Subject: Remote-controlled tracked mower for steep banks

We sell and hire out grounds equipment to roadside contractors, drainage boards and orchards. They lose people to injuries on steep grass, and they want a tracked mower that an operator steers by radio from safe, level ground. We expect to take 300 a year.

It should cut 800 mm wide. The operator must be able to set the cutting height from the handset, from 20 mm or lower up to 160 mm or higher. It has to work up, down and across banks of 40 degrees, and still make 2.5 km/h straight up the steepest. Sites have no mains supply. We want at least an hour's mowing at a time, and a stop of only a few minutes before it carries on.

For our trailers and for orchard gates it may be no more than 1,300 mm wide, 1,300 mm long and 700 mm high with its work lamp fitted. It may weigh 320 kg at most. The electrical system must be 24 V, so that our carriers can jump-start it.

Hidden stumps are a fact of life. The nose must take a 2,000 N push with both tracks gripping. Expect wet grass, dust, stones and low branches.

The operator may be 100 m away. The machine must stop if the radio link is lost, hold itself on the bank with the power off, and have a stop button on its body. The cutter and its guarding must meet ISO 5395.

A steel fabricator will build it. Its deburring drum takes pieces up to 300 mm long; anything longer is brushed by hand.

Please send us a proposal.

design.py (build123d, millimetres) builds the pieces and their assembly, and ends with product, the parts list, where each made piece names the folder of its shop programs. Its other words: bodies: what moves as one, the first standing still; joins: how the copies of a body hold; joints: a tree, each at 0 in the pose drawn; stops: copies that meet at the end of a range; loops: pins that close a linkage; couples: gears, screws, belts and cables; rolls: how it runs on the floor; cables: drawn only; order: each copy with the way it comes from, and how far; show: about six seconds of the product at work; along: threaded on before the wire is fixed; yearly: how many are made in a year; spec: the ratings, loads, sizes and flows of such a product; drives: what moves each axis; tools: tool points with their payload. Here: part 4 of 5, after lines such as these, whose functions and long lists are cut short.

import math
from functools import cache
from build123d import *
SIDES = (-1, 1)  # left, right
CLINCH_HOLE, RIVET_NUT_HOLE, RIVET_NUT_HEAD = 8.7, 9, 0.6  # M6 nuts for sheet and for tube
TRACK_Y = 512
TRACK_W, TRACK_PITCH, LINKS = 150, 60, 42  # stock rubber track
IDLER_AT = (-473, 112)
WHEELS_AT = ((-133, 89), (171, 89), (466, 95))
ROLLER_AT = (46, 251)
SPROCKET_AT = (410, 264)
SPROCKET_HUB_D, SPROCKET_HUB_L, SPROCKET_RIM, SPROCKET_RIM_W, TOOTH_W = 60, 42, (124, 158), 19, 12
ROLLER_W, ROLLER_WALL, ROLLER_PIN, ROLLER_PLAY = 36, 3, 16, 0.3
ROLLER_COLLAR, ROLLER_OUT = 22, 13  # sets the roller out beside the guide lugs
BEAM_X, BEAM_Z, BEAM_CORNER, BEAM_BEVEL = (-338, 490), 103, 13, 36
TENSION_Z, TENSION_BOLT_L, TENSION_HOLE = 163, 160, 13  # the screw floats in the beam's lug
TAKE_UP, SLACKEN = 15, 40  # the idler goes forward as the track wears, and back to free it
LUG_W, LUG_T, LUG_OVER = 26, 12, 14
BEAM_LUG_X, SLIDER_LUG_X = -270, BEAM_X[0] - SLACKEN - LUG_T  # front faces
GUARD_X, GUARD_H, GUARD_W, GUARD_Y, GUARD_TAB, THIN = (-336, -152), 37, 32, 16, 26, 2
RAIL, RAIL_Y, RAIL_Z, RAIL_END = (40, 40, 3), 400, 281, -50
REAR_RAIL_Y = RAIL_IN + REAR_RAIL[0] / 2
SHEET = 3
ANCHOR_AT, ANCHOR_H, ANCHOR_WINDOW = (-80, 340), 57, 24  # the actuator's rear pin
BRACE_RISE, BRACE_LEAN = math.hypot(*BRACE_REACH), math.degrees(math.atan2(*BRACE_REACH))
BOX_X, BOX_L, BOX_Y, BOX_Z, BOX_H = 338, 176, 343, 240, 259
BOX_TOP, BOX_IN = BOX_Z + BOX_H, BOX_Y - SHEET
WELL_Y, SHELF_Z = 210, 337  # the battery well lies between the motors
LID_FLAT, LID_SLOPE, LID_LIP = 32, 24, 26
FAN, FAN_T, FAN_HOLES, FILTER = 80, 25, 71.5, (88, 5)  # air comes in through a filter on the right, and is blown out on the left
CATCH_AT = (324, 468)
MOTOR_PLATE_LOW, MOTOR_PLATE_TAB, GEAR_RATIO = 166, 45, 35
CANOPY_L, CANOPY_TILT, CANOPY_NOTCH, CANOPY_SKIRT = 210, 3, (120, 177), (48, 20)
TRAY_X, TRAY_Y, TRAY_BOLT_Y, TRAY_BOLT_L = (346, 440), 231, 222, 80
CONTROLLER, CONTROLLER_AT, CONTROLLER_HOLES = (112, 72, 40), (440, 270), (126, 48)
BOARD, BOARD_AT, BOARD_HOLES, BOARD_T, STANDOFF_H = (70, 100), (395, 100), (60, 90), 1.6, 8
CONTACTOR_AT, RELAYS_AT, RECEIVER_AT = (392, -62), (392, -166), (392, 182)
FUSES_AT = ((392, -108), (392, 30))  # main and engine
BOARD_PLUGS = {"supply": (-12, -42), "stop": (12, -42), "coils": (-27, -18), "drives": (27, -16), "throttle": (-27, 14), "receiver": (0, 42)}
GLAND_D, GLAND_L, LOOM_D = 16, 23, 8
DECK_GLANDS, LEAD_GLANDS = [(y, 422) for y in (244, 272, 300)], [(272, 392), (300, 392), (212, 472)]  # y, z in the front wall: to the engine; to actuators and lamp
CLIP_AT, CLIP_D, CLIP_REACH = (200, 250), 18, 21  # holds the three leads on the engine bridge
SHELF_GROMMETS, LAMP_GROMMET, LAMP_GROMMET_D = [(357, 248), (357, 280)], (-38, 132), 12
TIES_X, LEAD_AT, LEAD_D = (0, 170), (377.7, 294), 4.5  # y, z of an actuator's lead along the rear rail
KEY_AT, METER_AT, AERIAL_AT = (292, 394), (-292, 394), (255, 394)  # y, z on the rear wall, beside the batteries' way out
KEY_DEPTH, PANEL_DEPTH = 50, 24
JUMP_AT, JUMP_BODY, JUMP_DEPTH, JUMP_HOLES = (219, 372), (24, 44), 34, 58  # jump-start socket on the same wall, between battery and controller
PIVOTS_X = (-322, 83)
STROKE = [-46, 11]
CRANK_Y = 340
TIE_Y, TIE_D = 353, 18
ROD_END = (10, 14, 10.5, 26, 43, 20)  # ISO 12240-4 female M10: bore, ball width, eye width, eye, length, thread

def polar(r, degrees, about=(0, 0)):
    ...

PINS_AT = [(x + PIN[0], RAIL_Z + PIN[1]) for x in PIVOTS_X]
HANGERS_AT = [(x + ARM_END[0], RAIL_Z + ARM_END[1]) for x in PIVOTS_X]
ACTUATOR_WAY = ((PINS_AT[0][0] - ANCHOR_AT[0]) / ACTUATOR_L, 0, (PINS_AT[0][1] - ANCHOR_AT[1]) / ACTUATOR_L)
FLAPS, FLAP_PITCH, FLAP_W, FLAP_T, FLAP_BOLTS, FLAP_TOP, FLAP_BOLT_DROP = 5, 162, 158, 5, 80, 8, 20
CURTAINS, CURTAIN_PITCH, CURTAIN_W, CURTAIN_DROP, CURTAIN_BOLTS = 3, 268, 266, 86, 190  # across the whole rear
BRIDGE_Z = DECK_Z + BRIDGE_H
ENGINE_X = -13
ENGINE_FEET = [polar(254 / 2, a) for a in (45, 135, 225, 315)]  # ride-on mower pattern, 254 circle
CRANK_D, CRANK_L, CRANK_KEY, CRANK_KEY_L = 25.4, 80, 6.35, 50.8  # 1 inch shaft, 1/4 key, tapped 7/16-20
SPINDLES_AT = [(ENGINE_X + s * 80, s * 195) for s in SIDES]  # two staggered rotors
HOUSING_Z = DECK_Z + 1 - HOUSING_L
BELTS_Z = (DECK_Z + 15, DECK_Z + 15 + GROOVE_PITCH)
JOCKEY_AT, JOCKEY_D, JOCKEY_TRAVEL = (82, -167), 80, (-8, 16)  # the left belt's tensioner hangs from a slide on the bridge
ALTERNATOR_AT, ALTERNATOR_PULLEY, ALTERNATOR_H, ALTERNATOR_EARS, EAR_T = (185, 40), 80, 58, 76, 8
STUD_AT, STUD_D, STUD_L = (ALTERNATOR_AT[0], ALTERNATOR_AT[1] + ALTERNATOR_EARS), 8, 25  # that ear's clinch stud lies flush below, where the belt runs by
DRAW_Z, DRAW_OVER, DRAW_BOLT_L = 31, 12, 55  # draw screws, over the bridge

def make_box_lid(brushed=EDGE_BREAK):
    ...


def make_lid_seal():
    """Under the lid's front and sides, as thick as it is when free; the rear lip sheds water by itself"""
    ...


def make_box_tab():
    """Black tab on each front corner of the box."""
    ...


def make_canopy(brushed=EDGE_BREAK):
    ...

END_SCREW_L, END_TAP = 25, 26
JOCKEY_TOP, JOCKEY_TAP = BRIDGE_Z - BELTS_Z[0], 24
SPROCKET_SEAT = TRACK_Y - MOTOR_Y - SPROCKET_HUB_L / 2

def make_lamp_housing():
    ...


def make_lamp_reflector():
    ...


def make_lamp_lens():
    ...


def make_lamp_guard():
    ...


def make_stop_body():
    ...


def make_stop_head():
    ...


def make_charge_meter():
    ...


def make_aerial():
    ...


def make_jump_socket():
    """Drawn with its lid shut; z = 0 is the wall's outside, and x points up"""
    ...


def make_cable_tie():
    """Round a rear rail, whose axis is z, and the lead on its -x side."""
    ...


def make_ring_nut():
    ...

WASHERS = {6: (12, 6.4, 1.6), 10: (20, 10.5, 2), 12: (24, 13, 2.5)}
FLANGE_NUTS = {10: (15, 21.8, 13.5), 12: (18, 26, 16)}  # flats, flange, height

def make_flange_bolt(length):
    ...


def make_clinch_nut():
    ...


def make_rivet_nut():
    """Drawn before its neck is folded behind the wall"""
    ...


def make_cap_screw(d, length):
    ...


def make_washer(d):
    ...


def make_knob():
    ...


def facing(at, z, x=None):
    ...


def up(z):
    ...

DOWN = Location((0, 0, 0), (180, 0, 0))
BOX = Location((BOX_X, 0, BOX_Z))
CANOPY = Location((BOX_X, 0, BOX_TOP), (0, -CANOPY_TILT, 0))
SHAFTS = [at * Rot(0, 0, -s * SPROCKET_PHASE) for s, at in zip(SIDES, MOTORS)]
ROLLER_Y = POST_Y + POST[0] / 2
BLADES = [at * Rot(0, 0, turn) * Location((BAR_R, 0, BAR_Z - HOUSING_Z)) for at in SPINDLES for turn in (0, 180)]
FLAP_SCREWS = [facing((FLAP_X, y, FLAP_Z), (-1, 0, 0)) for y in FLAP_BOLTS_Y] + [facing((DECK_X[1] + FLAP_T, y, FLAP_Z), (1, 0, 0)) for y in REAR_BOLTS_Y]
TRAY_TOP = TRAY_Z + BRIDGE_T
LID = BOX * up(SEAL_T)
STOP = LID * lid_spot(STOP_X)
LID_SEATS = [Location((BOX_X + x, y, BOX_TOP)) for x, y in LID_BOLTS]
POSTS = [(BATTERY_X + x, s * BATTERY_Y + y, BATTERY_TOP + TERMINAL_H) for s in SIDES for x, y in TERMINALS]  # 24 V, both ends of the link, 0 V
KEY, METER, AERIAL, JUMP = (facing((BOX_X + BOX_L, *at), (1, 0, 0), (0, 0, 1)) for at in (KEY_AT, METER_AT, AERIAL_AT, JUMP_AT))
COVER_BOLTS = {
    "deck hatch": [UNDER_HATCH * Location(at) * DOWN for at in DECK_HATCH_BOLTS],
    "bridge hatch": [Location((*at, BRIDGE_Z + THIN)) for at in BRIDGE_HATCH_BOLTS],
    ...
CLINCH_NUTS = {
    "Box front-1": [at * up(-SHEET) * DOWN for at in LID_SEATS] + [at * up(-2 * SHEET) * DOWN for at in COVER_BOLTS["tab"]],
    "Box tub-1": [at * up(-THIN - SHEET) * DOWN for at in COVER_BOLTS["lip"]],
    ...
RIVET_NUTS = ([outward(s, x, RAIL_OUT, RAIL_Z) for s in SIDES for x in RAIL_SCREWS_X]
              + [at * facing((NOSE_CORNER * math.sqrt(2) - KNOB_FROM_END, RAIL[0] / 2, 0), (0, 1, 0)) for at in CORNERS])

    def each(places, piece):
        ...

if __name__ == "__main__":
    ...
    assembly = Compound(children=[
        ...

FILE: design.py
        METER * make_charge_meter(),  # Charge meter-1
        AERIAL * make_aerial(),  # Aerial-1
        JUMP * make_jump_socket(),  # Jump socket-1
        STOP * make_stop_body(),  # Stop button-1
        STOP * make_stop_head(),  # Stop button head-1
        *each([at * up(-wall) * DOWN for at, wall in ((KEY, SHEET), (METER, SHEET), (AERIAL, SHEET), (STOP, THIN))], make_ring_nut()),  # Ring nut
        LID * make_box_lid(),  # Box lid-1
        BOX * make_lid_seal(),  # Lid seal-1
        *each(LID_SEATS, make_washer(6)),  # Washer M6
        *each([facing((BOX_X - SHEET, s * CATCH_AT[0], CATCH_AT[1]), (1, 0, 0), (0, 1, 0)) for s in SIDES], make_box_tab()),  # Box tab
        CANOPY * make_canopy(),  # Canopy-1
        CANOPY * up(THIN) * make_lamp_housing(),  # Lamp housing-1
        CANOPY * up(THIN) * make_lamp_reflector(),  # Lamp reflector-1
        CANOPY * up(THIN) * make_lamp_lens(),  # Lamp lens-1
        CANOPY * up(THIN) * make_lamp_guard(),  # Lamp guard-1
        *each([at for places in COVER_BOLTS.values() for at in places], make_flange_bolt(12)),  # Flange bolt
        *each([at for places in CLINCH_NUTS.values() for at in places], make_clinch_nut()),  # Clinch nut
        *each(RIVET_NUTS, make_rivet_nut()),  # Rivet nut
        *each([at * up(RIVET_NUT_HEAD) for at in RIVET_NUTS[:4]], make_cap_screw(6, 16)),  # Rail screw
        *each([at * up(RIVET_NUT_HEAD) for at in RIVET_NUTS[4:]], make_knob()),  # Knob
        *each([facing((x, s * REAR_RAIL_Y, RAIL_Z), (s, 0, 0), (0, s, 0)) for s in SIDES for x in TIES_X], make_cable_tie()),  # Cable tie
    ])


BLUE, BLACK, ZINC, STEEL = "#0b46c4 paint", "black paint", "zinc steel", "mild steel S235"
GEARMOTOR = f"brushless gear motor 24 V 1000 W 3000 rpm with Hall sensors, two-stage planetary gearbox {GEAR_RATIO}:1 and spring-applied brake"
ACTUATOR = "electric linear actuator 24 V, 3000 N, 8 mm/s, stroke 60, 5 A, self-locking, with settable limit switches"
PETROL_ENGINE = "vertical-shaft petrol engine (single-cylinder four-stroke motor) 452 cc, 16 HP, 31 N m, 24 V electric start, shaft 25.4 mm"
GENERATOR = "brushless permanent-magnet alternator 28 V 55 A with regulator and 80 mm SPA pulley"
FUEL_TANK = "pressed steel fuel tank 5 litres with cap, vent, gauge, tap and seam edging"
LAMP = "LED work lamp 24 V 48 W with guard and bracket"
JOCKEY_PULLEY = "V-belt idler pulley, SPA, 80 mm, on a sealed ball bearing, hub tapped M10"
STOP_BUTTON = "emergency stop button 22 mm, 30 mm head, twist release, 1 NO + 1 NC"
ROD_END_NAME = "female rod end M10, right-hand, bore 10, 14 kN"
DUST_FILTER = "dust filter for an 80 mm vent, washable foam mat in a frame"
SIDE_NAMES, STATION_NAMES = ("left", "right"), ("idler", "first wheel", "second wheel", "rear wheel")


def copies(name, *numbers):
    return [f"{name}-{k}" for k in numbers]


def span(name, first, last):
    return copies(name, *range(first, last + 1))


def thread(d, pitch, a, b, male=False):
    return {"male": male, "d": d, "pitch": pitch, "from": list(a), "to": list(b)}


def made(names, finish, material=STEEL):
    return {name: {"folder": name.lower().replace(" ", "_"), "material": material, "finish": finish} for name in names.split(", ")}


def bought(name, material, finish, grams, *threads, **more):
    return {"bought": name, "material": material, "finish": finish, "grams": grams, **({"threads": list(threads)} if threads else {}), **more}


def standard(name, finish=ZINC):
    return {"bought": name, "finish": finish}


pieces = {
    **made("Track beam, Wheel hub, Knee, Roller post, Tensioner guard, Rail, Rear rail, Front boss, Rear boss, Tube cap, Actuator post, Corner bar, Front bar, "
           "Bumper stub, Bumper hoop, Bumper brace, Bumper plate, Cross member, Box front, Box tub, Left shelf, Right shelf, Box side, Motor plate, "
           "Canopy bearer, Box lid, Canopy, Battery fence", BLUE),
    **made("Strut, Beam lug, Knee rib", BLUE, "structural steel S355"),
    **made("Slider, Screw screen, Deck, Hanger, Engine bridge, Belt guard, Belt hatch, Tank upright, Tank seat, Box tab, Motor guard", BLACK),
    **made("Wear strip, Deck hatch, Draw lug, Alternator hood", BLACK),
    **made("Slider lug, Cross tube, Front crank, Rear crank, Crank hub, Inner cheek, Fork cheek, Fork web, Blade bar", BLACK, "structural steel S355"),
    **made("End washer, Bar washer", "blackened steel"), **made("Battery tray, Tray spacer, Tank clamp, Jockey slide, Belt puller", ZINC),
    **made("Roller sleeve, Journal, Pivot journal, Pin sleeve, Anchor sleeve, Bearing spacer", ZINC, "free-cutting steel 11SMnPb30"),
    **made("Blade bush", "blackened steel", "case-hardening steel 16MnCr5"),
    **made("Spindle housing, Spindle pulley, Engine pulley", "blackened steel", "free-cutting steel 11SMnPb30"),
    **made("Axle", ZINC, "steel C45"), **made("Spindle", "blackened steel", "steel C45"), **made("Tie rod", BLACK, "steel C45"),
    **made("Road wheel, Idler wheel", BLACK, "cast iron"), **made("Sprocket", BLACK, "ductile iron"),
    **made("Blade", BLACK, "wear steel 450 HB"), **made("Carrier roller", "#f1eed2 plastic", "PA6"),
    **made("Flap, Curtain", "black rubber", "rubber NR"), **made("Control board", "green", "FR4"), **made("Motor stay", BLUE),

    "Track": bought(f"rubber track {TRACK_W} x {TRACK_PITCH} x {LINKS} with steel cords and core bars", "rubber", "#3a3a3e rubber", 15000, flexible=True),
    "Left belt": bought("cogged wedge belt XPA 932", "rubber", "black rubber", 105, flexible=True),
    "Right belt": bought("cogged wedge belt XPA 957", "rubber", "black rubber", 108, flexible=True),
    "Gear case": bought(GEARMOTOR, "aluminium", BLACK, 2100),
    "Motor housing": bought(GEARMOTOR, "aluminium", "aluminium", 1100),
    "Motor stator": bought(GEARMOTOR, "steel", "copper", 2300),
    "Motor rotor": bought(GEARMOTOR, "steel", "steel", 1600),
    "Motor brake": bought(GEARMOTOR, "steel", BLACK, 1100),
    "Output bearing": bought(GEARMOTOR, "bearing steel", "steel", 290),
    "Output shaft": bought(GEARMOTOR, "steel", "steel", 1500, thread(10, 1.5, (0, 0, SPROCKET_SEAT + SPROCKET_HUB_L - 1), (0, 0, SPROCKET_SEAT + SPROCKET_HUB_L - 1 - END_TAP))),
    "Actuator case": bought(ACTUATOR, "aluminium", "aluminium", 620),
    "Actuator motor": bought(ACTUATOR, "steel", ZINC, 560),
    "Actuator rod": bought(ACTUATOR, "stainless steel", "chrome", 420),
    "Crankcase": bought(PETROL_ENGINE, "aluminium", "#55575a paint", 13500, *[thread(10, 1.5, (*at, 0), (*at, 28)) for at in ENGINE_FEET]),
    "Crankshaft": bought(PETROL_ENGINE, "steel", "blackened steel", 12500, thread(11.1, 1.27, (0, 0, -CRANK_L), (0, 0, 30 - CRANK_L))),
    "Engine shroud": bought(PETROL_ENGINE, "PP", "#2e2e32 plastic", 1100),
    "Shroud screw": bought(PETROL_ENGINE, "steel", ZINC, 8),
    "Engine grille": bought(PETROL_ENGINE, "PP", "black plastic", 110),
    "Valve cover": bought(PETROL_ENGINE, "steel", "aluminium", 350),
    "Air cleaner": bought(PETROL_ENGINE, "PP", "#28282b plastic", 650),
    "Carburettor": bought(PETROL_ENGINE, "aluminium", "#8d8f92 paint", 600),
    "Muffler": bought(PETROL_ENGINE, "steel", BLACK, 2100),
    "Starter": bought(PETROL_ENGINE, "steel", BLACK, 1700),
    "Governor plate": bought(PETROL_ENGINE, "steel", "#23272e paint", 550),
    "Fuel pump": bought(PETROL_ENGINE, "PA6", "light grey plastic", 70),
    "Oil cap": bought(PETROL_ENGINE, "PA6", "#f6cf12 plastic", 30),
    "Alternator": bought(GENERATOR, "aluminium", "aluminium", 2900),
    "Alternator rotor": bought(GENERATOR, "steel", ZINC, 2100),
    "Jockey sheave": bought(JOCKEY_PULLEY, "steel", ZINC, 300),
    "Jockey hub": bought(JOCKEY_PULLEY, "steel", ZINC, 130, thread(10, 1.5, (0, 0, JOCKEY_TOP), (0, 0, JOCKEY_TOP - JOCKEY_TAP))),
    "Fuel tank": bought(FUEL_TANK, "steel", "#d92412 paint", 1900),
    "Tank cap": bought(FUEL_TANK, "PA6", "black plastic", 45), "Tank vent": bought(FUEL_TANK, "PA6", "black plastic", 8),
    "Tank gauge": bought(FUEL_TANK, "steel", "chrome", 25), "Tank plug": bought(FUEL_TANK, "steel", ZINC, 4.5),
    "Front edging": bought(FUEL_TANK, "rubber NBR", "black rubber", 10), "Rear edging": bought(FUEL_TANK, "rubber NBR", "black rubber", 11),
    "Lamp housing": bought(LAMP, "aluminium", BLACK, 750), "Lamp reflector": bought(LAMP, "PC", "chrome", 160),
    "Lamp lens": bought(LAMP, "PC", "clear", 70), "Lamp guard": bought(LAMP, "ASA", "#fbc913 plastic", 130),
    "Battery": bought("sealed lead-acid battery 12 V 33 Ah, size U1", "ABS", "dark grey plastic", 10200),
    "Battery pad": bought("self-adhesive EPDM foam pad 80 x 60, 8 thick before it is squeezed", "foam", "black rubber", 5, flexible=True),
    "Terminal boot": bought("push-on rubber terminal boot for a 16 mm post", "rubber", "red rubber", 4, flexible=True),
    "Lid seal": bought("self-adhesive EPDM foam gasket, 2.4 thick", "foam", "black rubber", 8, flexible=True),
    "Air filter": bought(DUST_FILTER, "foam", "black rubber", 2, flexible=True), "Filter frame": bought(DUST_FILTER, "ABS", "black plastic", 20),
    "Motor controller": bought("brushless motor controller 24 V 50 A, 80 A peak, with Hall input, field weakening, and a brake output with its own feed", "aluminium", "aluminium", 520),
    "Contactor": bought("contactor 24 V coil, 200 A", "PA6", "black plastic", 330),
    "Main fuse": bought("bolt-down fuse 175 A in its holder", "PA6", "red plastic", 70),
    "Engine fuse": bought("bolt-down fuse 100 A in its holder", "PA6", "red plastic", 70),
    "Relay block": bought("relay block, six changeover relays 24 V 40 A with blade fuses", "PA6", "black plastic", 240),
    "Receiver": bought("radio receiver 2.4 GHz, 5 V, 10 channels, SBUS, with fail-safe", "ABS", "black plastic", 22),
    "Fan": bought("fan 24 V 2 W, 80 x 25", "PBT", "black plastic", 75),
    "Fan guard": bought("wire finger guard, 80 mm", "steel", "chrome", 18),
    "Aerial": bought("low-profile aerial 2.4 GHz for a 22 mm panel hole, with lead", "ABS", "black plastic", 40, thread(22, 1.5, (0, 0, -0.5), (0, 0, -14), True)),
    "Cable tie": bought("cable tie 4.8 x 250, nylon, 220 N", "PA6", "black plastic", 1.5, flexible=True),
    "Spindle cap": bought("push-in rubber dust cap for a 48 mm hole, 2 mm panel", "rubber", "black rubber", 11, flexible=True),
    "Key switch": bought("key switch 22 mm, 2 positions, 1 NO, 10 A", "PA6", "chrome", 50, thread(22, 1.5, (0, 0, -0.5), (0, 0, -14), True)),
    "Charge meter": bought("panel voltmeter 22 mm, 8 to 60 V", "PA6", "black plastic", 18, thread(22, 1.5, (0, 0, -0.5), (0, 0, -14), True)),
    "Stop button": bought(STOP_BUTTON, "PA6", "aluminium", 42, thread(22, 1.5, (0, 0, -0.5), (0, 0, -14), True)),
    "Stop button head": bought(STOP_BUTTON, "PA6", "red plastic", 9),
    "Jump socket": bought("two-pole battery socket 24 V 120 A, keyed, with flange, gasket and spring lid", "PA6", "black plastic", 150),
    "Ring nut": bought("panel ring nut M22 x 1.5", "PA6", "grey plastic", 4, thread(22, 1.5, (0, 0, 0), (0, 0, 6))),
    "Grommet": bought("push-in rubber grommet for a 20 mm hole, 20 x 15, 3 mm panel", "rubber", "black rubber", 2.2, flexible=True),
    "Lamp grommet": bought("push-in rubber grommet for a 12 mm hole, 12 x 8, 2 mm panel", "rubber", "black rubber", 1, flexible=True),
    **{name: bought(f"cable gland M16 x 1.5, IP68, for leads of {size} mm", "PA6", "black plastic", 7, thread(GLAND_D, 1.5, (0, 0, -0.5), (0, 0, -9), True))
       for name, size in (("Loom gland", "5 to 10"), ("Lead gland", "3 to 7"))},
    "Gland nut": bought("gland lock nut M16 x 1.5", "PA6", "black plastic", 1.5, thread(GLAND_D, 1.5, (0, 0, 0), (0, 0, 5))),
    "Cable clip": bought("rubber-lined P-clip 18 x 15, DIN 3016", "steel", ZINC, 14),
    "Standoff": bought("hexagon standoff M3 x 8, male and female", "brass", "brass", 2, thread(3, 0.5, (0, 0, 0), (0, 0, -4), True), thread(3, 0.5, (0, 0, STANDOFF_H), (0, 0, 2))),
    "Tube plug": bought("ribbed tube plug 22", "LDPE", "black plastic", 3),
    "Knob": bought("knurled knob M6 x 16", "PA6", "black plastic", 10, thread(6, 1, (0, 0, 0), (0, 0, -16), True)),
    "Rod end": bought(ROD_END_NAME, "steel", ZINC, 55, thread(10, 1.5, (0, 0, -ROD_END[4]), (0, 0, ROD_END[5] - ROD_END[4]))),
    "Rod end ball": bought(ROD_END_NAME, "bearing steel", "chrome", 17),
    "Bush": bought("wrapped plain bush 18 x 20 x 10, PTFE lined", "bronze", "bronze", 5),
    "Pivot bush": bought("wrapped plain bush 25 x 28 x 15, PTFE lined", "bronze", "bronze", 14),
    "Shim": bought("pack of shim rings DIN 988 25 x 35, 3 thick in all", "steel", "steel", 11),
    "Key": bought("parallel key DIN 6885 A 8 x 7 x 32", "steel", "steel", 13),
    "Crank key": bought("parallel key 1/4 x 1/4 x 2 inch", "steel", "steel", 15),
    "Crank bolt": bought("hexagon bolt 7/16-20 UNF x 1, grade 8, with locking patch", "steel", ZINC, 32, thread(11.1, 1.27, (0, 0, 0), (0, 0, -25.4), True)),
    **{name: bought(f"flanged lock nut DIN 6926 M{d}", "steel", ZINC, grams, thread(d, pitch, (0, 0, 0), (0, 0, FLANGE_NUTS[d][2])))
       for name, d, pitch, grams in (("Axle nut", 12, 1.75, 22), ("Blade nut", 10, 1.5, 12))},
    "Flange bolt": bought("flange bolt DIN 6921 M6 x 12", "steel", ZINC, 7, thread(6, 1, (0, 0, 0), (0, 0, -12), True)),
    "Flap bolt": bought("flange bolt DIN 6921 M6 x 20", "steel", ZINC, 8, thread(6, 1, (0, 0, 0), (0, 0, -20), True)),
    "Alternator bolt": bought("carriage bolt M8 x 30, DIN 603, class 4.6, zinc plated", "steel", ZINC, 16.5, thread(8, 1.25, (0, 0, -8), (0, 0, -30), True)),
    "Rivet nut": bought("blind rivet nut M6, reduced head, sheet 0.5-3, steel", "steel", ZINC, 3.4, thread(6, 1, (0, 0, -7.4), (0, 0, -13.9))),
    "Wedge washer": bought("pair of wedge lock washers DIN 25201 M10, 10.7 x 16.6 x 2", "steel", ZINC, 2),
    "Roller washer": bought("large washer ISO 7093 M10 x 30", "steel", ZINC, 12), "Large washer M12": bought("large washer ISO 7093 M12 x 37", "steel", ZINC, 22),
    **{f"{name} bearing {part}": bought(f"sealed deep-groove ball bearing {size}", "bearing steel", "steel", grams)
       for name, size, masses in (("Wheel", "6002-2RS C3, 15 x 32 x 9", (10, 21)), ("Spindle", "6205-2RS C3, 25 x 52 x 15", (42, 86))) for part, grams in zip(("inner", "outer"), masses)},
    **{name: standard("ISO4017 " + size) for name, size in (("Bolt M8x20", "M8x20"), ("Bolt M8x12", "M8x12"), ("Bolt M10x25", "M10x25"),
                                                            ("Hanger bolt", "M12x40"), ("Tie bolt", "M10x40"), ("Draw bolt", f"M8x{DRAW_BOLT_L}"), ("Jockey bolt", "M10x25"))},
    "Blade bolt": standard("ISO10642 M10x35", "blackened steel"), "Bar screw": standard("ISO10642 M10x30", "blackened steel"),
    **{name: standard("ISO4762 " + size, "blackened steel") for name, size in (("Front pivot bolt", "M12x110"), ("Rear pivot bolt", "M12x90"),
                                                                               ("Lever pin", "M10x110"), ("Anchor pin", "M10x55"), ("Rail screw", "M6x16"))},
    **{name: standard("ISO4762 " + size) for name, size in (("Roller bolt", "M10x100"), ("Sprocket screw", "M10x25"), ("Tray bolt", f"M6x{TRAY_BOLT_L}"),
                                                            ("Screw M4x8", "M4x8"), ("Fan screw", "M3x30"), ("Filter screw", "M3x10"), ("Screw M3x6", "M3x6"))},
    **{f"Lock nut M{d}": standard(f"ISO7040 M{d}") for d in (6, 8, 10, 12)},
    **{f"Washer M{d}": standard(f"ISO7089 M{d}") for d in WASHERS},
    "Tension bolt": standard(f"ISO4017 M12x{TENSION_BOLT_L}", "blackened steel"), "Thrust nut": standard("ISO4035 M12"),
    "Tension nut": standard("ISO4035 M12"), "Jam nut": standard("ISO4035 M10"), "Clinch nut": standard("CLINCH M6"), "Alternator stud": standard(f"STUD M{STUD_D}x{STUD_L}")}
pieces["Slider lug"]["threads"] = [thread(12, 1.75, (0, 0, 0), (0, 0, LUG_T))]

ENGINE_FIXED = [f"{name}-1" for name in ("Crankcase", "Engine shroud", "Shroud screw", "Engine grille", "Valve cover", "Air cleaner", "Carburettor", "Muffler", "Starter", "Governor plate", "Fuel pump", "Oil cap")]
TANK_PARTS = ["Fuel tank-1", "Tank cap-1", "Tank vent-1", "Tank gauge-1", *span("Tank plug", 1, 2), "Front edging-1", "Rear edging-1"]


def names_by_use(name, places):
    uses = [use for use in places for _ in places[use]]
    return {use: [f"{name}-{k}" for k, other in enumerate(uses, 1) if other == use] for use in places}


COVER_BOLT_NAMES, CLINCH_NUT_NAMES = names_by_use("Flange bolt", COVER_BOLTS), names_by_use("Clinch nut", CLINCH_NUTS)


def station(k):
    """The wheels of station k, 1 to 8, toward -y and +y."""
    side, place = divmod(k - 1, 4)
    return copies("Idler wheel", 2 * side + 1, 2 * side + 2) if place == 0 else copies("Road wheel", 6 * side + 2 * place - 1, 6 * side + 2 * place)


def hinge(name, on, moves, at, axis=(0, -1, 0), **more):
    return {"name": name, "type": "hinge", "on": on, "moves": moves, "at": list(at), "axis": list(axis), **more}


def welds(first, *others):
    return [[first, other, "weld"] for other in others]


bodies = {
    "frame": ["Track beam-1"],
    "front crank": [*span("Front crank", 1, 2), *span("Crank hub", 1, 2), *span("Inner cheek", 1, 2), *span("Fork cheek", 1, 2), *span("Fork web", 1, 2), "Cross tube-1", *span("Tube plug", 1, 2),
                    *span("Pivot bush", 1, 4), *span("Shim", 1, 4), *span("Bush", 1, 2), *span("Rod end ball", 1, 2),
                    *span("Washer M10", 1, 2), *span("Pin sleeve", 1, 2), *span("Lever pin", 1, 2), *span("Lock nut M10", 1, 2)],
    "deck": ["Deck-1", *span("Hanger", 1, 4), *span("Flap", 1, FLAPS), *span("Curtain", 1, CURTAINS), *span("Flap bolt", 1, len(FLAP_SCREWS)), *span("Lock nut M6", 1, len(FLAP_SCREWS)),
             *[bolt for use in ("deck hatch", "bridge hatch", "hood", "clip", "guard") for bolt in COVER_BOLT_NAMES[use]], *CLINCH_NUT_NAMES["Deck-1"], *CLINCH_NUT_NAMES["Engine bridge-1"],
             "Engine bridge-1", *span("Belt guard", 1, 2), *span("Belt hatch", 1, 2), "Deck hatch-1", *span("Spindle cap", 1, 2), "Alternator bolt-1", "Alternator stud-1", *span("Lock nut M8", 1, 8),
             *span("Draw lug", 1, 2), *span("Draw bolt", 1, 2), "Belt puller-1", "Jockey slide-1", "Alternator hood-1", "Cable clip-1",
             *span("Tank upright", 1, 2), *span("Tank seat", 1, 2), *span("Spindle housing", 1, 2), *span("Bolt M8x12", 1, 14), *span("Tank clamp", 1, 2),
             *span("Spindle bearing outer", 1, 4), *span("Bolt M10x25", 3, 6), "Jockey hub-1", "Jockey bolt-1", "Left belt-1", "Right belt-1", *ENGINE_FIXED, *TANK_PARTS,
             "Alternator-1", *span("Bolt M8x20", 9, 14), *span("Journal", 1, 4), *span("Washer M12", 5, 12), *span("Hanger bolt", 1, 4), *span("Lock nut M12", 5, 8)],
    "crankshaft": ["Crankshaft-1", "Engine pulley-1", "Crank key-1", "End washer-5", "Crank bolt-1"],
    "jockey": ["Jockey sheave-1"], "alternator": ["Alternator rotor-1"]}
joints = [
    hinge("front cranks", "frame", "front crank", (PIVOTS_X[0], 0, RAIL_Z)),
    hinge("deck hang", "front crank", "deck", (HANGERS_AT[0][0], 0, HANGERS_AT[0][1])),
    hinge("engine", "deck", "crankshaft", (ENGINE_X, 0, BRIDGE_Z), (0, 0, -1)),
    hinge("jockey", "deck", "jockey", (*JOCKEY_AT, BELTS_Z[0]), (0, 0, -1)),
    hinge("alternator", "deck", "alternator", (*ALTERNATOR_AT, BRIDGE_Z), (0, 0, -1))]
couples = [{"follows": "jockey", "drive": "engine", "between": ["Jockey sheave-1", "Engine pulley-1"], "belt": "Left belt-1"},
           {"follows": "alternator", "drive": "engine", "between": ["Alternator rotor-1", "Engine pulley-1"], "belt": "Right belt-1"}]
drives = [{"joint": "engine", "by": ["Crankcase-1", "Crankshaft-1"], "rated": 29, "peak": 31, "speed": 3600 * 6}]
loops, stops, BACK_OFF = [], [], round((TAKE_UP + 0.5) / 1.75 * 360)
joins = [*welds("Bumper hoop-1", "Bumper stub-1", "Bumper stub-2", "Bumper brace-1", "Bumper plate-1"), *welds("Front bar-1", "Bumper brace-1", "Bumper plate-1"),
         *welds("Box front-1", "Cross member-1", "Box tub-1", "Left shelf-1", "Right shelf-1", "Canopy bearer-1"), *welds("Box tub-1", "Left shelf-1", "Right shelf-1", "Battery fence-1"),
         *welds("Cross tube-1", *span("Front crank", 1, 2), *span("Inner cheek", 1, 2), *span("Fork cheek", 1, 2)), *welds("Deck-1", *span("Hanger", 1, 4)),
         *welds("Engine bridge-1", *span("Draw lug", 1, 2)), ["Alternator stud-1", "Engine bridge-1", "press"]]
for k, crank in enumerate(span("Front crank", 1, 2) + span("Rear crank", 1, 2), 1):
    joins += [[f"Bush-{k}", crank, "press"], *welds(f"Crank hub-{k}", crank), *[[bush, f"Crank hub-{k}", "press"] for bush in span("Pivot bush", 2 * k - 1, 2 * k)]]
joins += [[nut, sheet, "press"] for sheet, nuts in CLINCH_NUT_NAMES.items() for nut in nuts]
joins += [[f"Rivet nut-{k}", tube, "crimp"] for k, tube in enumerate(copies("Rail", 1, 1, 2, 2) + span("Corner bar", 1, 2), 1)]
joins += [[pad, "Battery tray-1", "glue"] for pad in span("Battery pad", 1, 2)] + [["Lid seal-1", "Box lid-1", "glue"]]
joins += [[f"Terminal boot-{k}", block, "press"] for k, block in enumerate(copies("Battery", 1, 1, 2), 1)]
joins += [[f"Cable tie-{k}", rail, "tie"] for k, rail in enumerate(copies("Rear rail", 1, 1, 2, 2), 1)]

for n, (s, side) in enumerate(zip(SIDES, SIDE_NAMES), 1):
    y, track = s * TRACK_Y, f"{side} track"
    bodies |= {
        f"{side} sprocket": [f"{name}-{n}" for name in ("Output shaft", "Sprocket", "Key", "End washer", "Wedge washer", "Sprocket screw")],
        f"{side} rotor": [f"Motor rotor-{n}"], f"{side} roller": [f"Carrier roller-{n}"],
        f"{side} slider": [f"Slider-{n}", *span("Wear strip", 2 * n - 1, 2 * n), f"Slider lug-{n}", f"Screw screen-{n}", f"Wheel hub-{4 * n - 3}", *span("Wheel bearing outer", 8 * n - 7, 8 * n - 6)],
        # The thrust nuts are jammed once, just clear of the beam's lug, so the screw floats there; the tension nut locks the setting
        f"{side} tension bolt": [f"Tension bolt-{n}", *span("Thrust nut", 2 * n - 1, 2 * n)], f"{side} tension nut": [f"Tension nut-{n}"],
        f"{side} rear crank": [f"Rear crank-{n}", f"Crank hub-{n + 2}", *span("Pivot bush", 2 * n + 3, 2 * n + 4), *span("Shim", 2 * n + 3, 2 * n + 4), f"Bush-{n + 2}", f"Rod end ball-{n + 2}",
                               *copies("Washer M10", n + 2, n + 4), f"Tie bolt-{n}", f"Lock nut M10-{n + 2}"],
        f"{side} tie rod": [f"Tie rod-{n}", *copies("Rod end", n, n + 2), *copies("Jam nut", n, n + 2)],
        f"{side} actuator": [f"Actuator case-{n}", f"Actuator motor-{n}"], f"{side} rod": [f"Actuator rod-{n}"],
        f"{side} spindle": [f"Spindle-{n}", *span("Spindle bearing inner", 2 * n - 1, 2 * n), f"Bearing spacer-{n}", f"Spindle pulley-{n}", f"Key-{n + 2}", f"End washer-{n + 2}", f"Wedge washer-{n + 2}",
                            f"Bolt M10x25-{n}", f"Blade bar-{n}", f"Bar washer-{n}", f"Bar screw-{n}", *span("Blade bush", 2 * n - 1, 2 * n), *span("Blade bolt", 2 * n - 1, 2 * n),
                            *span("Blade nut", 2 * n - 1, 2 * n)]}
    joints += [
        hinge(track, "frame", f"{side} sprocket", (SPROCKET_AT[0], y, SPROCKET_AT[1])),
        hinge(f"{side} rotor", "frame", f"{side} rotor", (SPROCKET_AT[0], s * BOX_Y, SPROCKET_AT[1])),
        hinge(f"{side} roller", "frame", f"{side} roller", (ROLLER_AT[0], s * (ROLLER_Y + ROLLER_OUT + ROLLER_W / 2), ROLLER_AT[1])),
        hinge(f"{side} tension bolt", "frame", f"{side} tension bolt", (BEAM_LUG_X, y, TENSION_Z), (-1, 0, 0), range=[round(mm / 1.75 * 360) for mm in (-TAKE_UP, SLACKEN)], after={f"{side} tension nut": BACK_OFF}),
        {"name": f"{side} tension nut", "type": "screw", "on": f"{side} tension bolt", "moves": f"{side} tension nut", "at": [SLIDER_LUG_X, y, TENSION_Z], "axis": [-1, 0, 0], "pitch": 1.75, "range": [0, BACK_OFF]},
        {"name": f"{side} tensioner", "type": "slide", "on": "frame", "moves": f"{side} slider", "at": [BEAM_X[0], y, BEAM_Z], "axis": [1, 0, 0], "range": [-TAKE_UP, SLACKEN]},
        hinge(f"{side} rear crank", "frame", f"{side} rear crank", (PIVOTS_X[1], s * CRANK_Y, RAIL_Z)),
        hinge(f"{side} tie rod", "front crank", f"{side} tie rod", (PINS_AT[0][0], s * TIE_Y, PINS_AT[0][1])),
        hinge(f"{side} actuator swing", "frame", f"{side} actuator", (ANCHOR_AT[0], s * RAIL_Y, ANCHOR_AT[1])),
        {"name": f"{side} lift", "type": "slide", "on": f"{side} actuator", "moves": f"{side} rod", "at": [ANCHOR_AT[0], s * RAIL_Y, ANCHOR_AT[1]], "axis": list(ACTUATOR_WAY), "range": STROKE},
        hinge(f"{side} spindle", "deck", f"{side} spindle", (*SPINDLES_AT[n - 1], HOUSING_Z), (0, 0, -1))]
    loops += [{"between": [f"{side} rod", "front crank"], "at": [PINS_AT[0][0], s * RAIL_Y, PINS_AT[0][1]], "axis": [0, 1, 0]},
              {"between": [f"{side} tie rod", f"{side} rear crank"], "at": [PINS_AT[1][0], s * TIE_Y, PINS_AT[1][1]], "axis": [0, 1, 0]},
              {"between": [f"{side} rear crank", "deck"], "at": [HANGERS_AT[1][0], s * CRANK_Y, HANGERS_AT[1][1]], "axis": [0, 1, 0]}]
    couples += [{"follows": f"{side} rotor", "drive": track, "ratio": GEAR_RATIO, "between": [f"Motor rotor-{n}", f"Output shaft-{n}"], "unit": True},
                {"follows": f"{side} tensioner", "drive": f"{side} tension bolt", "ratio": 1.75 / 360, "between": [f"Slider lug-{n}", f"Tension bolt-{n}"]},
                {"follows": f"{side} roller", "drive": track, "between": [f"Carrier roller-{n}", f"Sprocket-{n}"], "belt": f"Track-{n}"},
                {"follows": f"{side} spindle", "drive": "engine", "between": [f"Spindle pulley-{n}", "Engine pulley-1"], "belt": f"{side.title()} belt-1"}]
    stops += [{"joint": f"{side} tensioner", "at": SLACKEN, "between": [f"Slider lug-{n}", f"Track beam-{n}"]}]
    # 100 N m a side climbs 45 degrees at 2.9 km/h; on the flat the controllers weaken the field, for 5 km/h
    drives += [{"joint": track, "by": [f"Motor stator-{n}", f"Motor rotor-{n}"], "rated": 100, "peak": 160, "speed": round(3000 * 6 / GEAR_RATIO), "brake": True},
               {"joint": f"{side} lift", "by": [f"Actuator case-{n}", f"Actuator rod-{n}"], "rated": 3000, "peak": 3000, "speed": 8, "brake": True}]  # held by its self-locking screw
    for k, (name, (x, z)) in enumerate(zip(STATION_NAMES, (IDLER_AT, *WHEELS_AT)), 4 * n - 3):
        bodies[f"{side} {name}"] = [f"Axle-{k}", *station(k), *span("Wheel bearing inner", 2 * k - 1, 2 * k), *span("Axle nut", 2 * k - 1, 2 * k)]
        joints += [hinge(f"{side} {name}", f"{side} slider" if name == "idler" else "frame", f"{side} {name}", (x, y, z))]
        couples += [{"follows": f"{side} {name}", "drive": track, "between": [station(k)[0], f"Sprocket-{n}"], "belt": f"Track-{n}"}]
        joins += welds(f"Wheel hub-{k}", f"Slider-{n}" if name == "idler" else f"Track beam-{n}")
        joins += [[f"Wheel bearing {race}-{j}", f"{seat}-{k}", "press"] for j in (2 * k - 1, 2 * k) for race, seat in (("outer", "Wheel hub"), ("inner", "Axle"))]
    for k in (2 * n - 1, 2 * n):
        bodies[f"blade {k}"] = [f"Blade-{k}"]
        joints += [hinge(f"blade {k}", f"{side} spindle", f"blade {k}", BLADES[k - 1].position, (0, 0, 1))]
        joins += [[f"Spindle bearing outer-{k}", f"Spindle housing-{n}", "press"], *welds(f"Strut-{k}", f"Track beam-{n}", f"Rear rail-{n}"),
                  *welds(f"Knee rib-{k}", f"Knee-{n}", f"Track beam-{n}", f"Rail-{n}"), *welds(f"Wear strip-{k}", f"Slider-{n}")]
    joins += [*welds(f"Track beam-{n}", f"Knee-{n}", f"Roller post-{n}", f"Beam lug-{n}", f"Tensioner guard-{n}"),
              *welds(f"Rail-{n}", f"Front boss-{n}", f"Knee-{n}", f"Tube cap-{n}", f"Actuator post-{n}", f"Corner bar-{n}"), *welds(f"Tube cap-{n + 2}", f"Actuator post-{n}"),
              *welds(f"Corner bar-{n}", "Front bar-1", f"Bumper stub-{n}"), *welds(f"Rear rail-{n}", f"Rear boss-{n}", f"Tube cap-{n}", "Cross member-1", "Box front-1", f"Motor plate-{n}"),
              *welds(f"Motor plate-{n}", "Box front-1", "Box tub-1", f"{side.title()} shelf-1"), *welds(f"Box side-{n}", "Box front-1", "Box tub-1", f"{side.title()} shelf-1"),
              *welds(f"Motor stay-{n}", f"Motor plate-{n}", f"Track beam-{n}"),
              *welds(f"Slider lug-{n}", f"Slider-{n}", f"Screw screen-{n}"), *welds(f"Tank upright-{n}", "Engine bridge-1", f"Tank seat-{n}"), [f"Tube plug-{n}", "Cross tube-1", "press"],
              *welds(f"Inner cheek-{n}", f"Crank hub-{n}", f"Fork web-{n}"), *welds(f"Fork cheek-{n}", f"Fork web-{n}")]

UP, BELOW, AHEAD, BEHIND, LEFT, RIGHT = (0, 0, 1), (0, 0, -1), (-1, 0, 0), (1, 0, 0), (0, -1, 0), (0, 1, 0)


def put(names, way=None, travel=None, **more):
    step = {"put": [names] if isinstance(names, str) else list(names), **more}
    return {**step, "from": list(way), "travel": travel} if way else step


def both(name, first, inside, travel):
    """A pair of copies, left then right, that come in along y from outside or from inside."""
    return [put(f"{name}-{first + k}", (0, -s if inside else s, 0), travel) for k, s in enumerate(SIDES)]


def pairs(name, firsts, inside, travel):
    return [put(copies(name, *[first + k for first in firsts]), (0, -s if inside else s, 0), travel) for k, s in enumerate(SIDES)]


def group(name, *steps):
    return {"group": name, "steps": list(steps)}


def clinched(sheet):
    """A sheet, and then the nuts that are pressed into it."""
    return [put(sheet)] + [put(nut, [round(c, 3) for c in at.z_axis.direction], 6) for nut, at in zip(CLINCH_NUT_NAMES[sheet], CLINCH_NUTS[sheet])]


frame_steps = [
    put(span("Track beam", 1, 2)), put(copies("Wheel hub", 2, 3, 4, 6, 7, 8), LEFT, 60), put(span("Beam lug", 1, 2), UP, 40), put(span("Tensioner guard", 1, 2), UP, 50),
    put(span("Roller post", 1, 2), UP, 30), put(span("Strut", 1, 4), UP, 30), *both("Knee", 1, True, 30),
    put(copies("Knee rib", 1, 3), AHEAD, 20), put(copies("Knee rib", 2, 4), BEHIND, 20), *both("Rear rail", 1, True, 30),
    put(span("Tube cap", 1, 2), AHEAD, 20), put(span("Rail", 1, 2), UP, 60), *both("Front boss", 1, True, 45), *both("Rear boss", 1, True, 25), put(span("Actuator post", 1, 2), UP, 30), put(span("Tube cap", 3, 4), UP, 20),
    put(span("Corner bar", 1, 2), UP, 60), put("Front bar-1", AHEAD, 60), *both("Bumper stub", 1, False, 40), put("Bumper brace-1", UP, 40), put("Bumper hoop-1", (math.sin(math.radians(BRACE_LEAN)), 0, math.cos(math.radians(BRACE_LEAN))), 170), put("Bumper plate-1", AHEAD, 40),
    put("Cross member-1", BELOW, 60), *[group(name, *clinched(f"{name.capitalize()}-1")) for name in ("box front", "box tub", "left shelf", "right shelf")],
    put("@box front", BEHIND, 60), put("@box tub", BEHIND, 60), put("Battery fence-1", UP, 30), put("@left shelf", LEFT, 260), put("@right shelf", RIGHT, 260),
    *both("Motor plate", 1, False, 30), put(span("Motor stay", 1, 2), BELOW, 40), *both("Box side", 1, False, 90), put("Canopy bearer-1", AHEAD, 40),
    put(span("Rivet nut", 1, 2), LEFT, 16), put(span("Rivet nut", 3, 4), RIGHT, 16), put("Rivet nut-5", (-1, -1, 0), 16), put("Rivet nut-6", (-1, 1, 0), 16)]

gear_steps = [*[put(f"Tension bolt-{n}", path=[[TENSION_BOLT_L + 5, 0, 0], [0, -60 * s, 0]]) for n, s in enumerate(SIDES, 1)], put(copies("Thrust nut", 1, 3), AHEAD, 150), put(copies("Thrust nut", 2, 4), AHEAD, 145)]
for n, side in enumerate(SIDE_NAMES, 1):
    gear_steps += [group(f"{side} slider", put(f"Slider-{n}"), put(span("Wear strip", 2 * n - 1, 2 * n), BEHIND, 180), put(f"Wheel hub-{4 * n - 3}", LEFT, 60), put(f"Slider lug-{n}", UP, 30), put(f"Screw screen-{n}", UP, 40)),
                   put(f"@{side} slider", AHEAD, 145), put(f"Tension nut-{n}", AHEAD, 30)]
gear_steps += [put(span("Axle", 1, 8), LEFT, 110)]
for end, way in enumerate((LEFT, RIGHT)):
    gear_steps += [put([f"Wheel bearing {part}-{2 * k - 1 + end}" for part in ("inner", "outer")], way, 55) for k in range(1, 9)]
    gear_steps += [put([station(k)[end] for k in range(1, 9)], way, 45), put(copies("Axle nut", *range(1 + end, 17, 2)), way, 25)]
gear_steps += [*both("Roller sleeve", 1, False, 35), *both("Carrier roller", 1, False, 45), *both("Roller washer", 1, False, 10), *both("Roller bolt", 1, False, 105), *both("Lock nut M10", 7, True, 25)]
for n, s in enumerate(SIDES, 1):
    way = (0, s, 0)
    unit = [f"{name}-{n}" for name in ("Gear case", "Motor housing", "Motor stator", "Motor rotor", "Motor brake", "Output shaft", "Output bearing")]
    gear_steps += [put(f"Motor guard-{n}", path=[[0, 15 * s, 0], [0, 0, 260]]), put(COVER_BOLT_NAMES["motor guard"][3 * n - 3:3 * n], way, 15), put(unit, way, 200), put(span("Bolt M8x20", 4 * n - 3, 4 * n), way, 25),
                   put(f"Key-{n}", SHAFTS[n - 1].x_axis.direction, 10), put(f"Sprocket-{n}", way, 50),
                   put(f"End washer-{n}", way, 10), put(f"Wedge washer-{n}", way, 10), put(f"Sprocket screw-{n}", way, 30),
                   put(f"Track-{n}", in_place="wound")]  # an endless band, levered on from the side with the idler drawn back

bridge_steps = [
    *clinched("Engine bridge-1"), put("Alternator stud-1", BELOW, 30), put(span("Tank upright", 1, 2), UP, 20), put(span("Tank seat", 1, 2), UP, 20), put(span("Draw lug", 1, 2), UP, 20),
    put(["Alternator-1", "Alternator rotor-1"], UP, 60), put("Belt puller-1", UP, 20), put("Alternator bolt-1", BELOW, 35), put(span("Lock nut M8", 7, 8), UP, 20)]
deck_steps = [
    *clinched("Deck-1"), put(span("Hanger", 1, 4), UP, 20), put(span("Spindle housing", 1, 2), BELOW, 20), put(span("Bolt M8x12", 1, 8), UP, 20),
    *[put([f"Spindle bearing {part}-{k}" for part in ("inner", "outer")], BELOW, 25) for k in (1, 3)], put(span("Spindle", 1, 2), BELOW, 100), put(span("Bearing spacer", 1, 2), UP, 75),
    *[put([f"Spindle bearing {part}-{k}" for part in ("inner", "outer")], UP, 65) for k in (2, 4)], put("Key-3", BEHIND, 10), put("Key-4", RIGHT, 10),
    put(span("Spindle pulley", 1, 2), UP, 50), put(span("End washer", 3, 4), UP, 10), put(span("Wedge washer", 3, 4), UP, 10), put(span("Bolt M10x25", 1, 2), UP, 30),
    group("bridge", *bridge_steps), put("@bridge", UP, 100), put(span("Bolt M8x20", 9, 14), UP, 25), put(span("Lock nut M8", 1, 6), BELOW, 15),
    group("engine", put([*ENGINE_FIXED, "Crankshaft-1"]), put("Crank key-1", BEHIND, 10)), put("@engine", UP, 200),
    put(span("Bolt M10x25", 3, 6), BELOW, 75), put("Engine pulley-1", BELOW, 85), put("End washer-5", BELOW, 10), put("Crank bolt-1", BELOW, 30),
    group("jockey", put("Jockey slide-1"), put(["Jockey sheave-1", "Jockey hub-1"], BELOW, 10), put("Jockey bolt-1", UP, 30)),
    put("@jockey", path=[[0, 0, 41], [0, -60, 0], [-45, 0, 0], [0, -150, 0]]), put(span("Bolt M8x12", 13, 14), UP, 15),
    put("Right belt-1", in_place="threaded"), put("Left belt-1", in_place="threaded"),  # through the hatches; the jockey's slide is lifted to let the left one by
    put(span("Draw bolt", 1, 2), BEHIND, 60), put("Alternator hood-1", UP, 80), put(COVER_BOLT_NAMES["hood"], UP, 15), put("Cable clip-1", UP, 20), put(COVER_BOLT_NAMES["clip"], UP, 15),
    put("Deck hatch-1", BELOW, 50), put(COVER_BOLT_NAMES["deck hatch"], BELOW, 15), *[put(f"Belt hatch-{n}", path=[[0, 0, 34], [0, 230 * s, 0]]) for n, s in enumerate(SIDES, 1)],
    put(COVER_BOLT_NAMES["bridge hatch"], UP, 15), put(span("Spindle cap", 1, 2), UP, 18), put(span("Belt guard", 1, 2), UP, 50), put(COVER_BOLT_NAMES["guard"], UP, 15),
    put(TANK_PARTS, UP, 90), put(span("Tank clamp", 1, 2), UP, 10), put(span("Bolt M8x12", 9, 12), UP, 15)]
for flaps, bolts, way in ((span("Flap", 1, FLAPS), (1, 2 * FLAPS), AHEAD), (span("Curtain", 1, CURTAINS), (2 * FLAPS + 1, len(FLAP_SCREWS)), BEHIND)):
    deck_steps += [put(flaps, way, 20), put(span("Flap bolt", *bolts), way, 25), put(span("Lock nut M6", *bolts), [-c for c in way], 13)]
for n in (1, 2):
    k = (2 * n - 1, 2 * n)
    deck_steps += [group(f"rotor {n}", put(f"Blade bar-{n}"), put(copies("Blade", *k), BELOW, 10), put(copies("Blade bush", *k), BELOW, 20), put(copies("Blade bolt", *k), BELOW, 40),
                         put(copies("Blade nut", *k), UP, 20)),
                   put(f"@rotor {n}", BELOW, 40), put(f"Bar washer-{n}", BELOW, 10), put(f"Bar screw-{n}", BELOW, 35)]


def pivot_steps(k):
    """Bushes, journals and shims of crank k, 1 to 4."""
    inner, outer = (RIGHT, LEFT) if k % 2 else (LEFT, RIGHT)
    return [put(f"Pivot bush-{2 * k - 1}", inner, 18), put(f"Pivot bush-{2 * k}", outer, 18), put(f"Pivot journal-{k}", inner, 45), put(f"Shim-{2 * k - 1}", inner, 6), put(f"Shim-{2 * k}", outer, 6),
            put(f"Bush-{k}", inner, 12), put(f"Journal-{k}", inner, 12)]


lift_steps = [
    put(span("Lock nut M10", 5, 6), UP, 30), *[put([f"Actuator {part}-{n}" for part in ("case", "motor", "rod")], path=[[-40, 0, 0], [0, 0, 80]]) for n in (1, 2)],
    *both("Anchor sleeve", 1, False, 45), *both("Anchor pin", 1, False, 60),
    group("front crank", put("Cross tube-1"), *both("Front crank", 1, False, 110), *both("Crank hub", 1, False, 20), *both("Inner cheek", 1, False, 80), *both("Fork cheek", 1, False, 20),
          put(span("Fork web", 1, 2), AHEAD, 20), *both("Tube plug", 1, False, 15), *pivot_steps(1), *pivot_steps(2)),
    put("@front crank", path=[[-6, 0, 0], [0, 0, 160]])]
for n, side in enumerate(SIDE_NAMES, 1):
    lift_steps += [group(f"{side} rear crank", put(f"Rear crank-{n}"), put(f"Crank hub-{n + 2}", LEFT, 40), *pivot_steps(n + 2)), put(f"@{side} rear crank", UP, 80)]
lift_steps += [
    *pairs("Washer M12", (1, 3), False, 8), *both("Front pivot bolt", 1, False, 115), *both("Rear pivot bolt", 1, False, 95),
    *pairs("Large washer M12", (1, 3), True, 25), *pairs("Lock nut M12", (1, 3), True, 22),
    group("deck", *deck_steps), put("@deck", BELOW, 520),  # the frame is lowered over the deck
    put(span("Washer M12", 5, 8), UP, 40), *[put(copies("Hanger bolt", n, n + 2), path=[[0, -43 * s, 0], [0, 0, 40], [-120, 0, 0], [0, 0, 220]]) for n, s in enumerate(SIDES, 1)],
    *pairs("Washer M12", (9, 11), False, 20),  # a socket reaches the nuts straight from outside once the deck is let down
    *[put(copies("Lock nut M12", n + 4, n + 6), path=[[0, 17 * s, 0], [0, 0, -35], [0, 230 * s, 0]]) for n, s in enumerate(SIDES, 1)]]
for n, side in enumerate(SIDE_NAMES, 1):
    lift_steps += [group(f"{side} tie rod", put(f"Tie rod-{n}"), put(f"Jam nut-{n}", AHEAD, 25), put(f"Jam nut-{n + 2}", BEHIND, 25),
                         put([f"Rod end-{n}", f"Rod end ball-{n}"], AHEAD, 25), put([f"Rod end-{n + 2}", f"Rod end ball-{n + 2}"], BEHIND, 25)), put(f"@{side} tie rod", (1, 0, 1), 50)]
lift_steps += [put(span("Washer M10", 1, 2), AHEAD, 40), put(span("Washer M10", 3, 6), BEHIND, 40), *both("Pin sleeve", 1, False, 70), *both("Lever pin", 1, False, 115),
               *both("Tie bolt", 1, False, 45), *pairs("Lock nut M10", (1, 3), True, 25)]

LID_UP = (math.sin(math.radians(LID_SLOPE)), 0, math.cos(math.radians(LID_SLOPE)))
CANOPY_UP = (-math.sin(math.radians(CANOPY_TILT)), 0, math.cos(math.radians(CANOPY_TILT)))
box_steps = [
    put(span("Loom gland", 1, 3) + span("Lead gland", 1, 3), AHEAD, 12), put(span("Gland nut", 1, 6), path=[[32, 0, 0], [0, 0, 170]]), put(span("Grommet", 1, 4), UP, 10),
    put(["Air filter-1", "Filter frame-1"], path=[[14, -20, 0], [0, 0, 170]]), put(span("Filter screw", 1, 4), path=[[0, -30, 0], [20, 0, 0], [0, 0, 170]]),
    *[put(name, path=[[12, 20, 0], [0, 0, 170]]) for name in ("Fan-1", "Fan guard-1")],
    put(span("Fan screw", 1, 4), path=[[0, 34, 0], [20, 0, 0], [0, 0, 170]]),
    put(span("Motor controller", 1, 2), UP, 140), put(span("Screw M3x6", 5, 12), UP, 10),
    put(span("Battery", 1, 2), path=[[0, 0, 30], [27, 0, 0], [0, 0, 240]]), put(span("Tray spacer", 1, 2), UP, 170),
    group("tray", put("Battery tray-1"), put(span("Battery pad", 1, 2), BELOW, 10), put(["Contactor-1", "Main fuse-1", "Engine fuse-1", "Relay block-1", "Receiver-1"], UP, 20), put(span("Screw M4x8", 1, 10), UP, 12),
          put(span("Standoff", 1, 4), UP, 10), put("Control board-1", UP, 10), put(span("Screw M3x6", 1, 4), UP, 10)),
    put("@tray", path=[[0, 0, 12], [26, 0, 0], [0, 0, 100]]), put(span("Tray bolt", 1, 2), UP, 85), put(span("Terminal boot", 1, 3), UP, 20),
    put(["Key switch-1", "Charge meter-1", "Aerial-1", "Jump socket-1"], BEHIND, 55), put(span("Screw M4x8", 11, 12), BEHIND, 12), put(span("Ring nut", 1, 3), path=[[-50, 0, 0], [0, 0, 120]]),
    group("lid", put("Box lid-1"), put("Lid seal-1", BELOW, 10), put(["Stop button-1", "Stop button head-1"], LID_UP, 50), put("Ring nut-4", [-v for v in LID_UP], 45)),
    put(span("Washer M6", 1, 3), UP, 10), put("@lid", UP, 60), put(COVER_BOLT_NAMES["lid"], UP, 15), put(COVER_BOLT_NAMES["lip"], BEHIND, 15),
    put(span("Box tab", 1, 2), AHEAD, 10), put(COVER_BOLT_NAMES["tab"], AHEAD, 15),
    group("canopy", *clinched("Canopy-1")), put("@canopy", UP, 40), put("Lamp grommet-1", CANOPY_UP, 10), put(COVER_BOLT_NAMES["canopy"], CANOPY_UP, 15), put([f"Lamp {part}-1" for part in ("housing", "reflector", "lens", "guard")], UP, 30),
    put(COVER_BOLT_NAMES["lamp"], CANOPY_UP, 15), put(span("Rail screw", 1, 2), LEFT, 18), put(span("Rail screw", 3, 4), RIGHT, 18),
    put("Knob-1", (-1, -1, 0), 18), put("Knob-2", (-1, 1, 0), 18), put(span("Cable tie", 1, 4), in_place="tied")]


def cable(d, finish, *route):
    """Through points on the frame, or on the body that is named before them."""
    body, points = "frame", []
    for item in route:
        if isinstance(item, str):
            body = item
        else:
            points.append((body, Vector(item)))
    ways = [b - a for (_, a), (_, b) in zip(points, points[1:])]
    return {"d": d, "finish": finish, "through": [[body, [round(c, 1) for c in p], [round(c, 3) for c in (u + v).normalized()]] for (body, p), u, v in zip(points, ways[:1] + ways, ways + ways[-1:])]}


def plug(name):
    """Down into a socket on the control board."""
    x, y = (a + b for a, b in zip(BOARD_AT, BOARD_PLUGS[name]))
    return [(x, y, TRAY_TOP + STANDOFF_H + BOARD_T + rise) for rise in (7, 16)]


def out_of_box(y, z):
    """Forward through a gland in the front wall."""
    return [(BOX_X + x, y, z) for x in (14, 9, -GLAND_L, -GLAND_L - 5)]


def to_deck(k):
    """Out of the box, down a loop beside the tank that pays out as the deck goes down, and through the clip on the bridge."""
    y, z = DECK_GLANDS[k]
    u, v = polar(4.7, 90 - 120 * (k + 1), (CLIP_AT[1], BRIDGE_Z + CLIP_D / 2 + 3))
    return [*out_of_box(y, z), (268, y, z + 2), (215, y, 408), (188, y, 365), (212, y, 322), "deck", (258, (y + u) / 2, 306), (276, u, v + 22), (248, u, v + 1), *[(CLIP_AT[0] + x, u, v) for x in (16, 8, -8, -16)]]


RED, DARK, LOOM = "red rubber", "black rubber", "black plastic"
FUSE_STUDS, ENGINE_STUDS = ([(x + k * 18, y, TRAY_TOP + 27) for k in (1, -1)] for x, y in FUSES_AT)
ENGINE_EARTH = (*polar(15, 20, (ENGINE_X + ENGINE_FEET[0][0], ENGINE_FEET[0][1])), BRIDGE_Z + 28)
STARTER_STUD = (ENGINE_X + 118, 146, 330)
CONTACTOR_STUDS = [(CONTACTOR_AT[0], CONTACTOR_AT[1] + s * 12, TRAY_TOP + 52) for s in SIDES]
RELAYS_FRONT, RELAYS_BACK, RELAYS_TOP = RELAYS_AT[0] - 26, RELAYS_AT[0] + 26, TRAY_TOP + 40
CONTROLLER_FRONT, CONTROLLER_TOP = CONTROLLER_AT[0] - CONTROLLER[0] / 2, SHELF_Z + CONTROLLER[2]
BOOTS = [(x, y, z + 10) for x, y, z in POSTS]

# Electrics
# 24 V: two 12 V 33 Ah blocks in series, with no tap between them. Battery plus - 175 A fuse - 200 A contactor (25 mm2) - each controller (16 mm2); both at their peak take 160 A.
# Engine, 24 V: battery plus - 100 A fuse - the starter's stud, 70 A for seconds - the alternator, which charges at 28 V 55 A (16 mm2). Both return through the engine's earth lead (16 mm2).
# The engine's loom carries starter solenoid (24 V), ignition and throttle servo. These three leads are gripped by glands in the box and by a clip on the deck, 70 from the tank.
# 24 V, 15 A: main fuse - relay block (own blade fuses) - key switch - control board. 5 V, 1 A: the board's converter, for receiver and throttle servo.
# Travel motors, 50 A, 80 A peak: one controller each; three phase leads (10 mm2), a Hall lead and a brake lead (24 V, 0.8 A).
# Lift actuators, 5 A each: two changeover relays reverse both; their limit switches are inside.
# Relay coils: the board's driver; up, down, starter solenoid, ignition, lamp (2 A), and one for the contactor's coil (0.4 A) and both brakes' feed.
# Stop button: opens the coils' supply, so the contactor drops, the brakes lose their feed and close, and the ignition is earthed.
# The board senses that supply, and then holds every output off until the key has been turned off and on with the sticks at rest.
# Fan (0.1 A) and charge meter: on the key switch's output, at the relay block.
# Jump-start socket, 120 A: to the engine fuse's outlet, so that the fuse guards it from the batteries, and to the batteries' minus (16 mm2).
cables = [
    cable(9, RED, POSTS[0], BOOTS[0], (450, -146, 440), (430, -118, 442), FUSE_STUDS[0]),
    cable(9, DARK, POSTS[1], BOOTS[1], (454, -22, 438), (451, 0, 442), (454, 22, 438), BOOTS[2], POSTS[2]),
    cable(8, RED, FUSE_STUDS[1], (376, -96, 452), CONTACTOR_STUDS[0]),
    cable(7, RED, CONTACTOR_STUDS[1], (420, -62, 458), (434, -110, 456), (440, -190, 448), (440, -228, 424), (440, -246, 396), (440, -246, CONTROLLER_TOP)),
    cable(7, RED, CONTACTOR_STUDS[1], (412, -24, 460), (436, 40, 456), (440, 190, 448), (440, 228, 424), (440, 246, 396), (440, 246, CONTROLLER_TOP)),
    cable(7, DARK, POSTS[3], (460, 200, 418), (462, 234, 410), (462, 246, 394), (462, 246, CONTROLLER_TOP)),
    cable(7, DARK, POSTS[3], (480, 136, 414), (492, 70, 398), (492, -70, 398), (490, -180, 408), (470, -232, 410), (462, -246, 394), (462, -246, CONTROLLER_TOP)),
    cable(4, RED, FUSE_STUDS[1], (370, -120, 448), (376, -134, 456), (378, -143, RELAYS_TOP)),
    cable(3, DARK, POSTS[3], (448, 130, 428), (440, 60, 436), (438, -60, 422), (432, -130, 424), (RELAYS_BACK, -143, 430)),
    cable(4, LOOM, (RELAYS_BACK, -166, 430), (436, -156, 450), (442, -90, 460), (442, 100, 461), (436, 230, 448), (430, 278, 414), (444, KEY_AT[0], 396), (BOX_X + BOX_L - KEY_DEPTH, *KEY_AT)),
    cable(3, LOOM, (RELAYS_BACK, -189, 430), (444, -200, 428), (452, -262, 412), (470, -290, 396), (BOX_X + BOX_L - PANEL_DEPTH, *METER_AT)),
    cable(3, LOOM, (RECEIVER_AT[0] + 27, RECEIVER_AT[1], TRAY_TOP + 10), (444, 188, 426), (474, 216, 420), (476, 248, 398), (BOX_X + BOX_L - PANEL_DEPTH, *AERIAL_AT)),
    cable(3, LOOM, (RELAYS_FRONT, -189, 428), (356, -204, 428), (360, -270, 432), (380, -304, 440), (390, FAN_T - BOX_IN, 437.5)),
    cable(4, LOOM, *plug("supply"), (394, 30, 444), (420, -20, 444), (424, -100, 450), (414, -134, 456), (406, -143, RELAYS_TOP)),
    cable(5, LOOM, *plug("coils"), (362, 60, 452), (358, -40, 462), (360, -140, 464), (374, -162, 460), (378, -166, RELAYS_TOP)),
    cable(3, LOOM, *plug("throttle"), (364, 96, 454), (363, -40, 469), (364, -170, 468), (376, -186, 460), (378, -189, RELAYS_TOP)),
    cable(4, LOOM, *plug("stop"), (420, 44, 440), (440, 18, 428), (460, 9, 424), (STOP * Location((-7, 7, -30))).position),
    cable(3, LOOM, *plug("receiver"), (395, 154, 440), (395, 168, 436), (395, 176, TRAY_TOP + 15)),
    cable(3, LOOM, *plug("drives"), (428, 56, 446), (428, -40, 448), (426, -200, 452), (418, -240, 420), (416, -246, CONTROLLER_TOP)),
    cable(3, LOOM, *plug("drives"), (426, 112, 444), (426, 206, 436), (418, 240, 412), (416, 246, CONTROLLER_TOP)),
    cable(3, LOOM, (406, -143, RELAYS_TOP), (412, -132, 454), (418, -100, 448), (416, -78, 434), (CONTACTOR_AT[0] + 21, CONTACTOR_AT[1], 430)),
    cable(3, LOOM, (406, -166, RELAYS_TOP), (410, -180, 462), (416, -224, 452), (416, -258, 412), (416, -262, CONTROLLER_TOP)),
    cable(3, LOOM, (406, -166, RELAYS_TOP), (410, -150, 466), (416, -60, 470), (418, 200, 462), (418, 256, 420), (416, 262, CONTROLLER_TOP)),
    cable(LOOM_D, RED, FUSE_STUDS[0], (428, -88, 436), (430, -30, 434), (426, 12, 438), ENGINE_STUDS[0]),
    cable(LOOM_D, RED, (BOX_X + BOX_L - JUMP_DEPTH, JUMP_AT[0], JUMP_AT[1] - 11), (463, 219, 365), (451, 216, 383), (447, 206, 402), (443, 190, 412.5), (440, 160, 413.5), (440, 60, 413.5),
          (438, 22, 413.5), (424, -4, 414), (400, -11, 416), (380, -8, 425), (372, 9, 436), ENGINE_STUDS[1]),
    cable(LOOM_D, DARK, (BOX_X + BOX_L - JUMP_DEPTH, JUMP_AT[0], JUMP_AT[1] + 11), (469, 218, 386), (459, 210, 396), (452, 192, 404), POSTS[3]),
    cable(LOOM_D, RED, ENGINE_STUDS[1], (378, 44, 456), (386, 120, 464), (398, 196, 454), (396, 230, 434), (374, 243, 424), *to_deck(0), (158, 238, 270), (132, 200, 300), (122, 160, 324), STARTER_STUD),
    cable(LOOM_D, DARK, POSTS[3], (456, 180, 430), (440, 236, 438), (410, 266, 429), (376, 272, 423), *to_deck(1), (156, 238, 258), (128, 190, 266), (114, 130, 272), ENGINE_EARTH),
    cable(LOOM_D, LOOM, (378, -189, RELAYS_TOP), (376, -170, 474), (374, -60, 480), (374, 100, 482), (384, 230, 472), (396, 280, 448), (378, 299, 425), *to_deck(2),
          (156, 248, 274), (120, 222, 310), (96, 184, 342), (ENGINE_X + 104, 160, 345)),
    cable(7, RED, "deck", (*polar(57, 150, ALTERNATOR_AT), 276), (122, 82, 282), (118, 112, 304), (118, 136, 324), STARTER_STUD),
    cable(7, DARK, "deck", (*polar(57, 170, ALTERNATOR_AT), 270), (114, 58, 270), (104, 80, 273), ENGINE_EARTH),
    cable(6, LOOM, "deck", (ENGINE_X + 114, 136, 352), (116, 100, 350), (122, 0, 346), (118, -80, 338), (117, -140, 328), (102, -168, 324), (74, -180, 336), (58, -190, 376), (ENGINE_X + 60, -183, BRIDGE_Z + 152)),
    cable(LEAD_D, LOOM, (406, -189, RELAYS_TOP), (396, -170, 468), (386, -60, 476), (384, 160, 478), (374, 204, 474), *out_of_box(*LEAD_GLANDS[2]), (300, 196, 470), (314, 168, 466), (312, 142, 469),
          *[(CANOPY * Location((*LAMP_GROMMET, z))).position for z in (-14, 8)], (301, 124, 530), (298, 102, 540))]
DOWN_TO_RAILS = ([(296, 266, 380), (300, 256, 354), (320, 240, 320), (328, 200, 290), (328, 140, 284), (328, -140, 284), (328, -300, 284)], [(296, 303, 380), (302, 300, 354), (322, 304, 322), (328, 322, 294)])
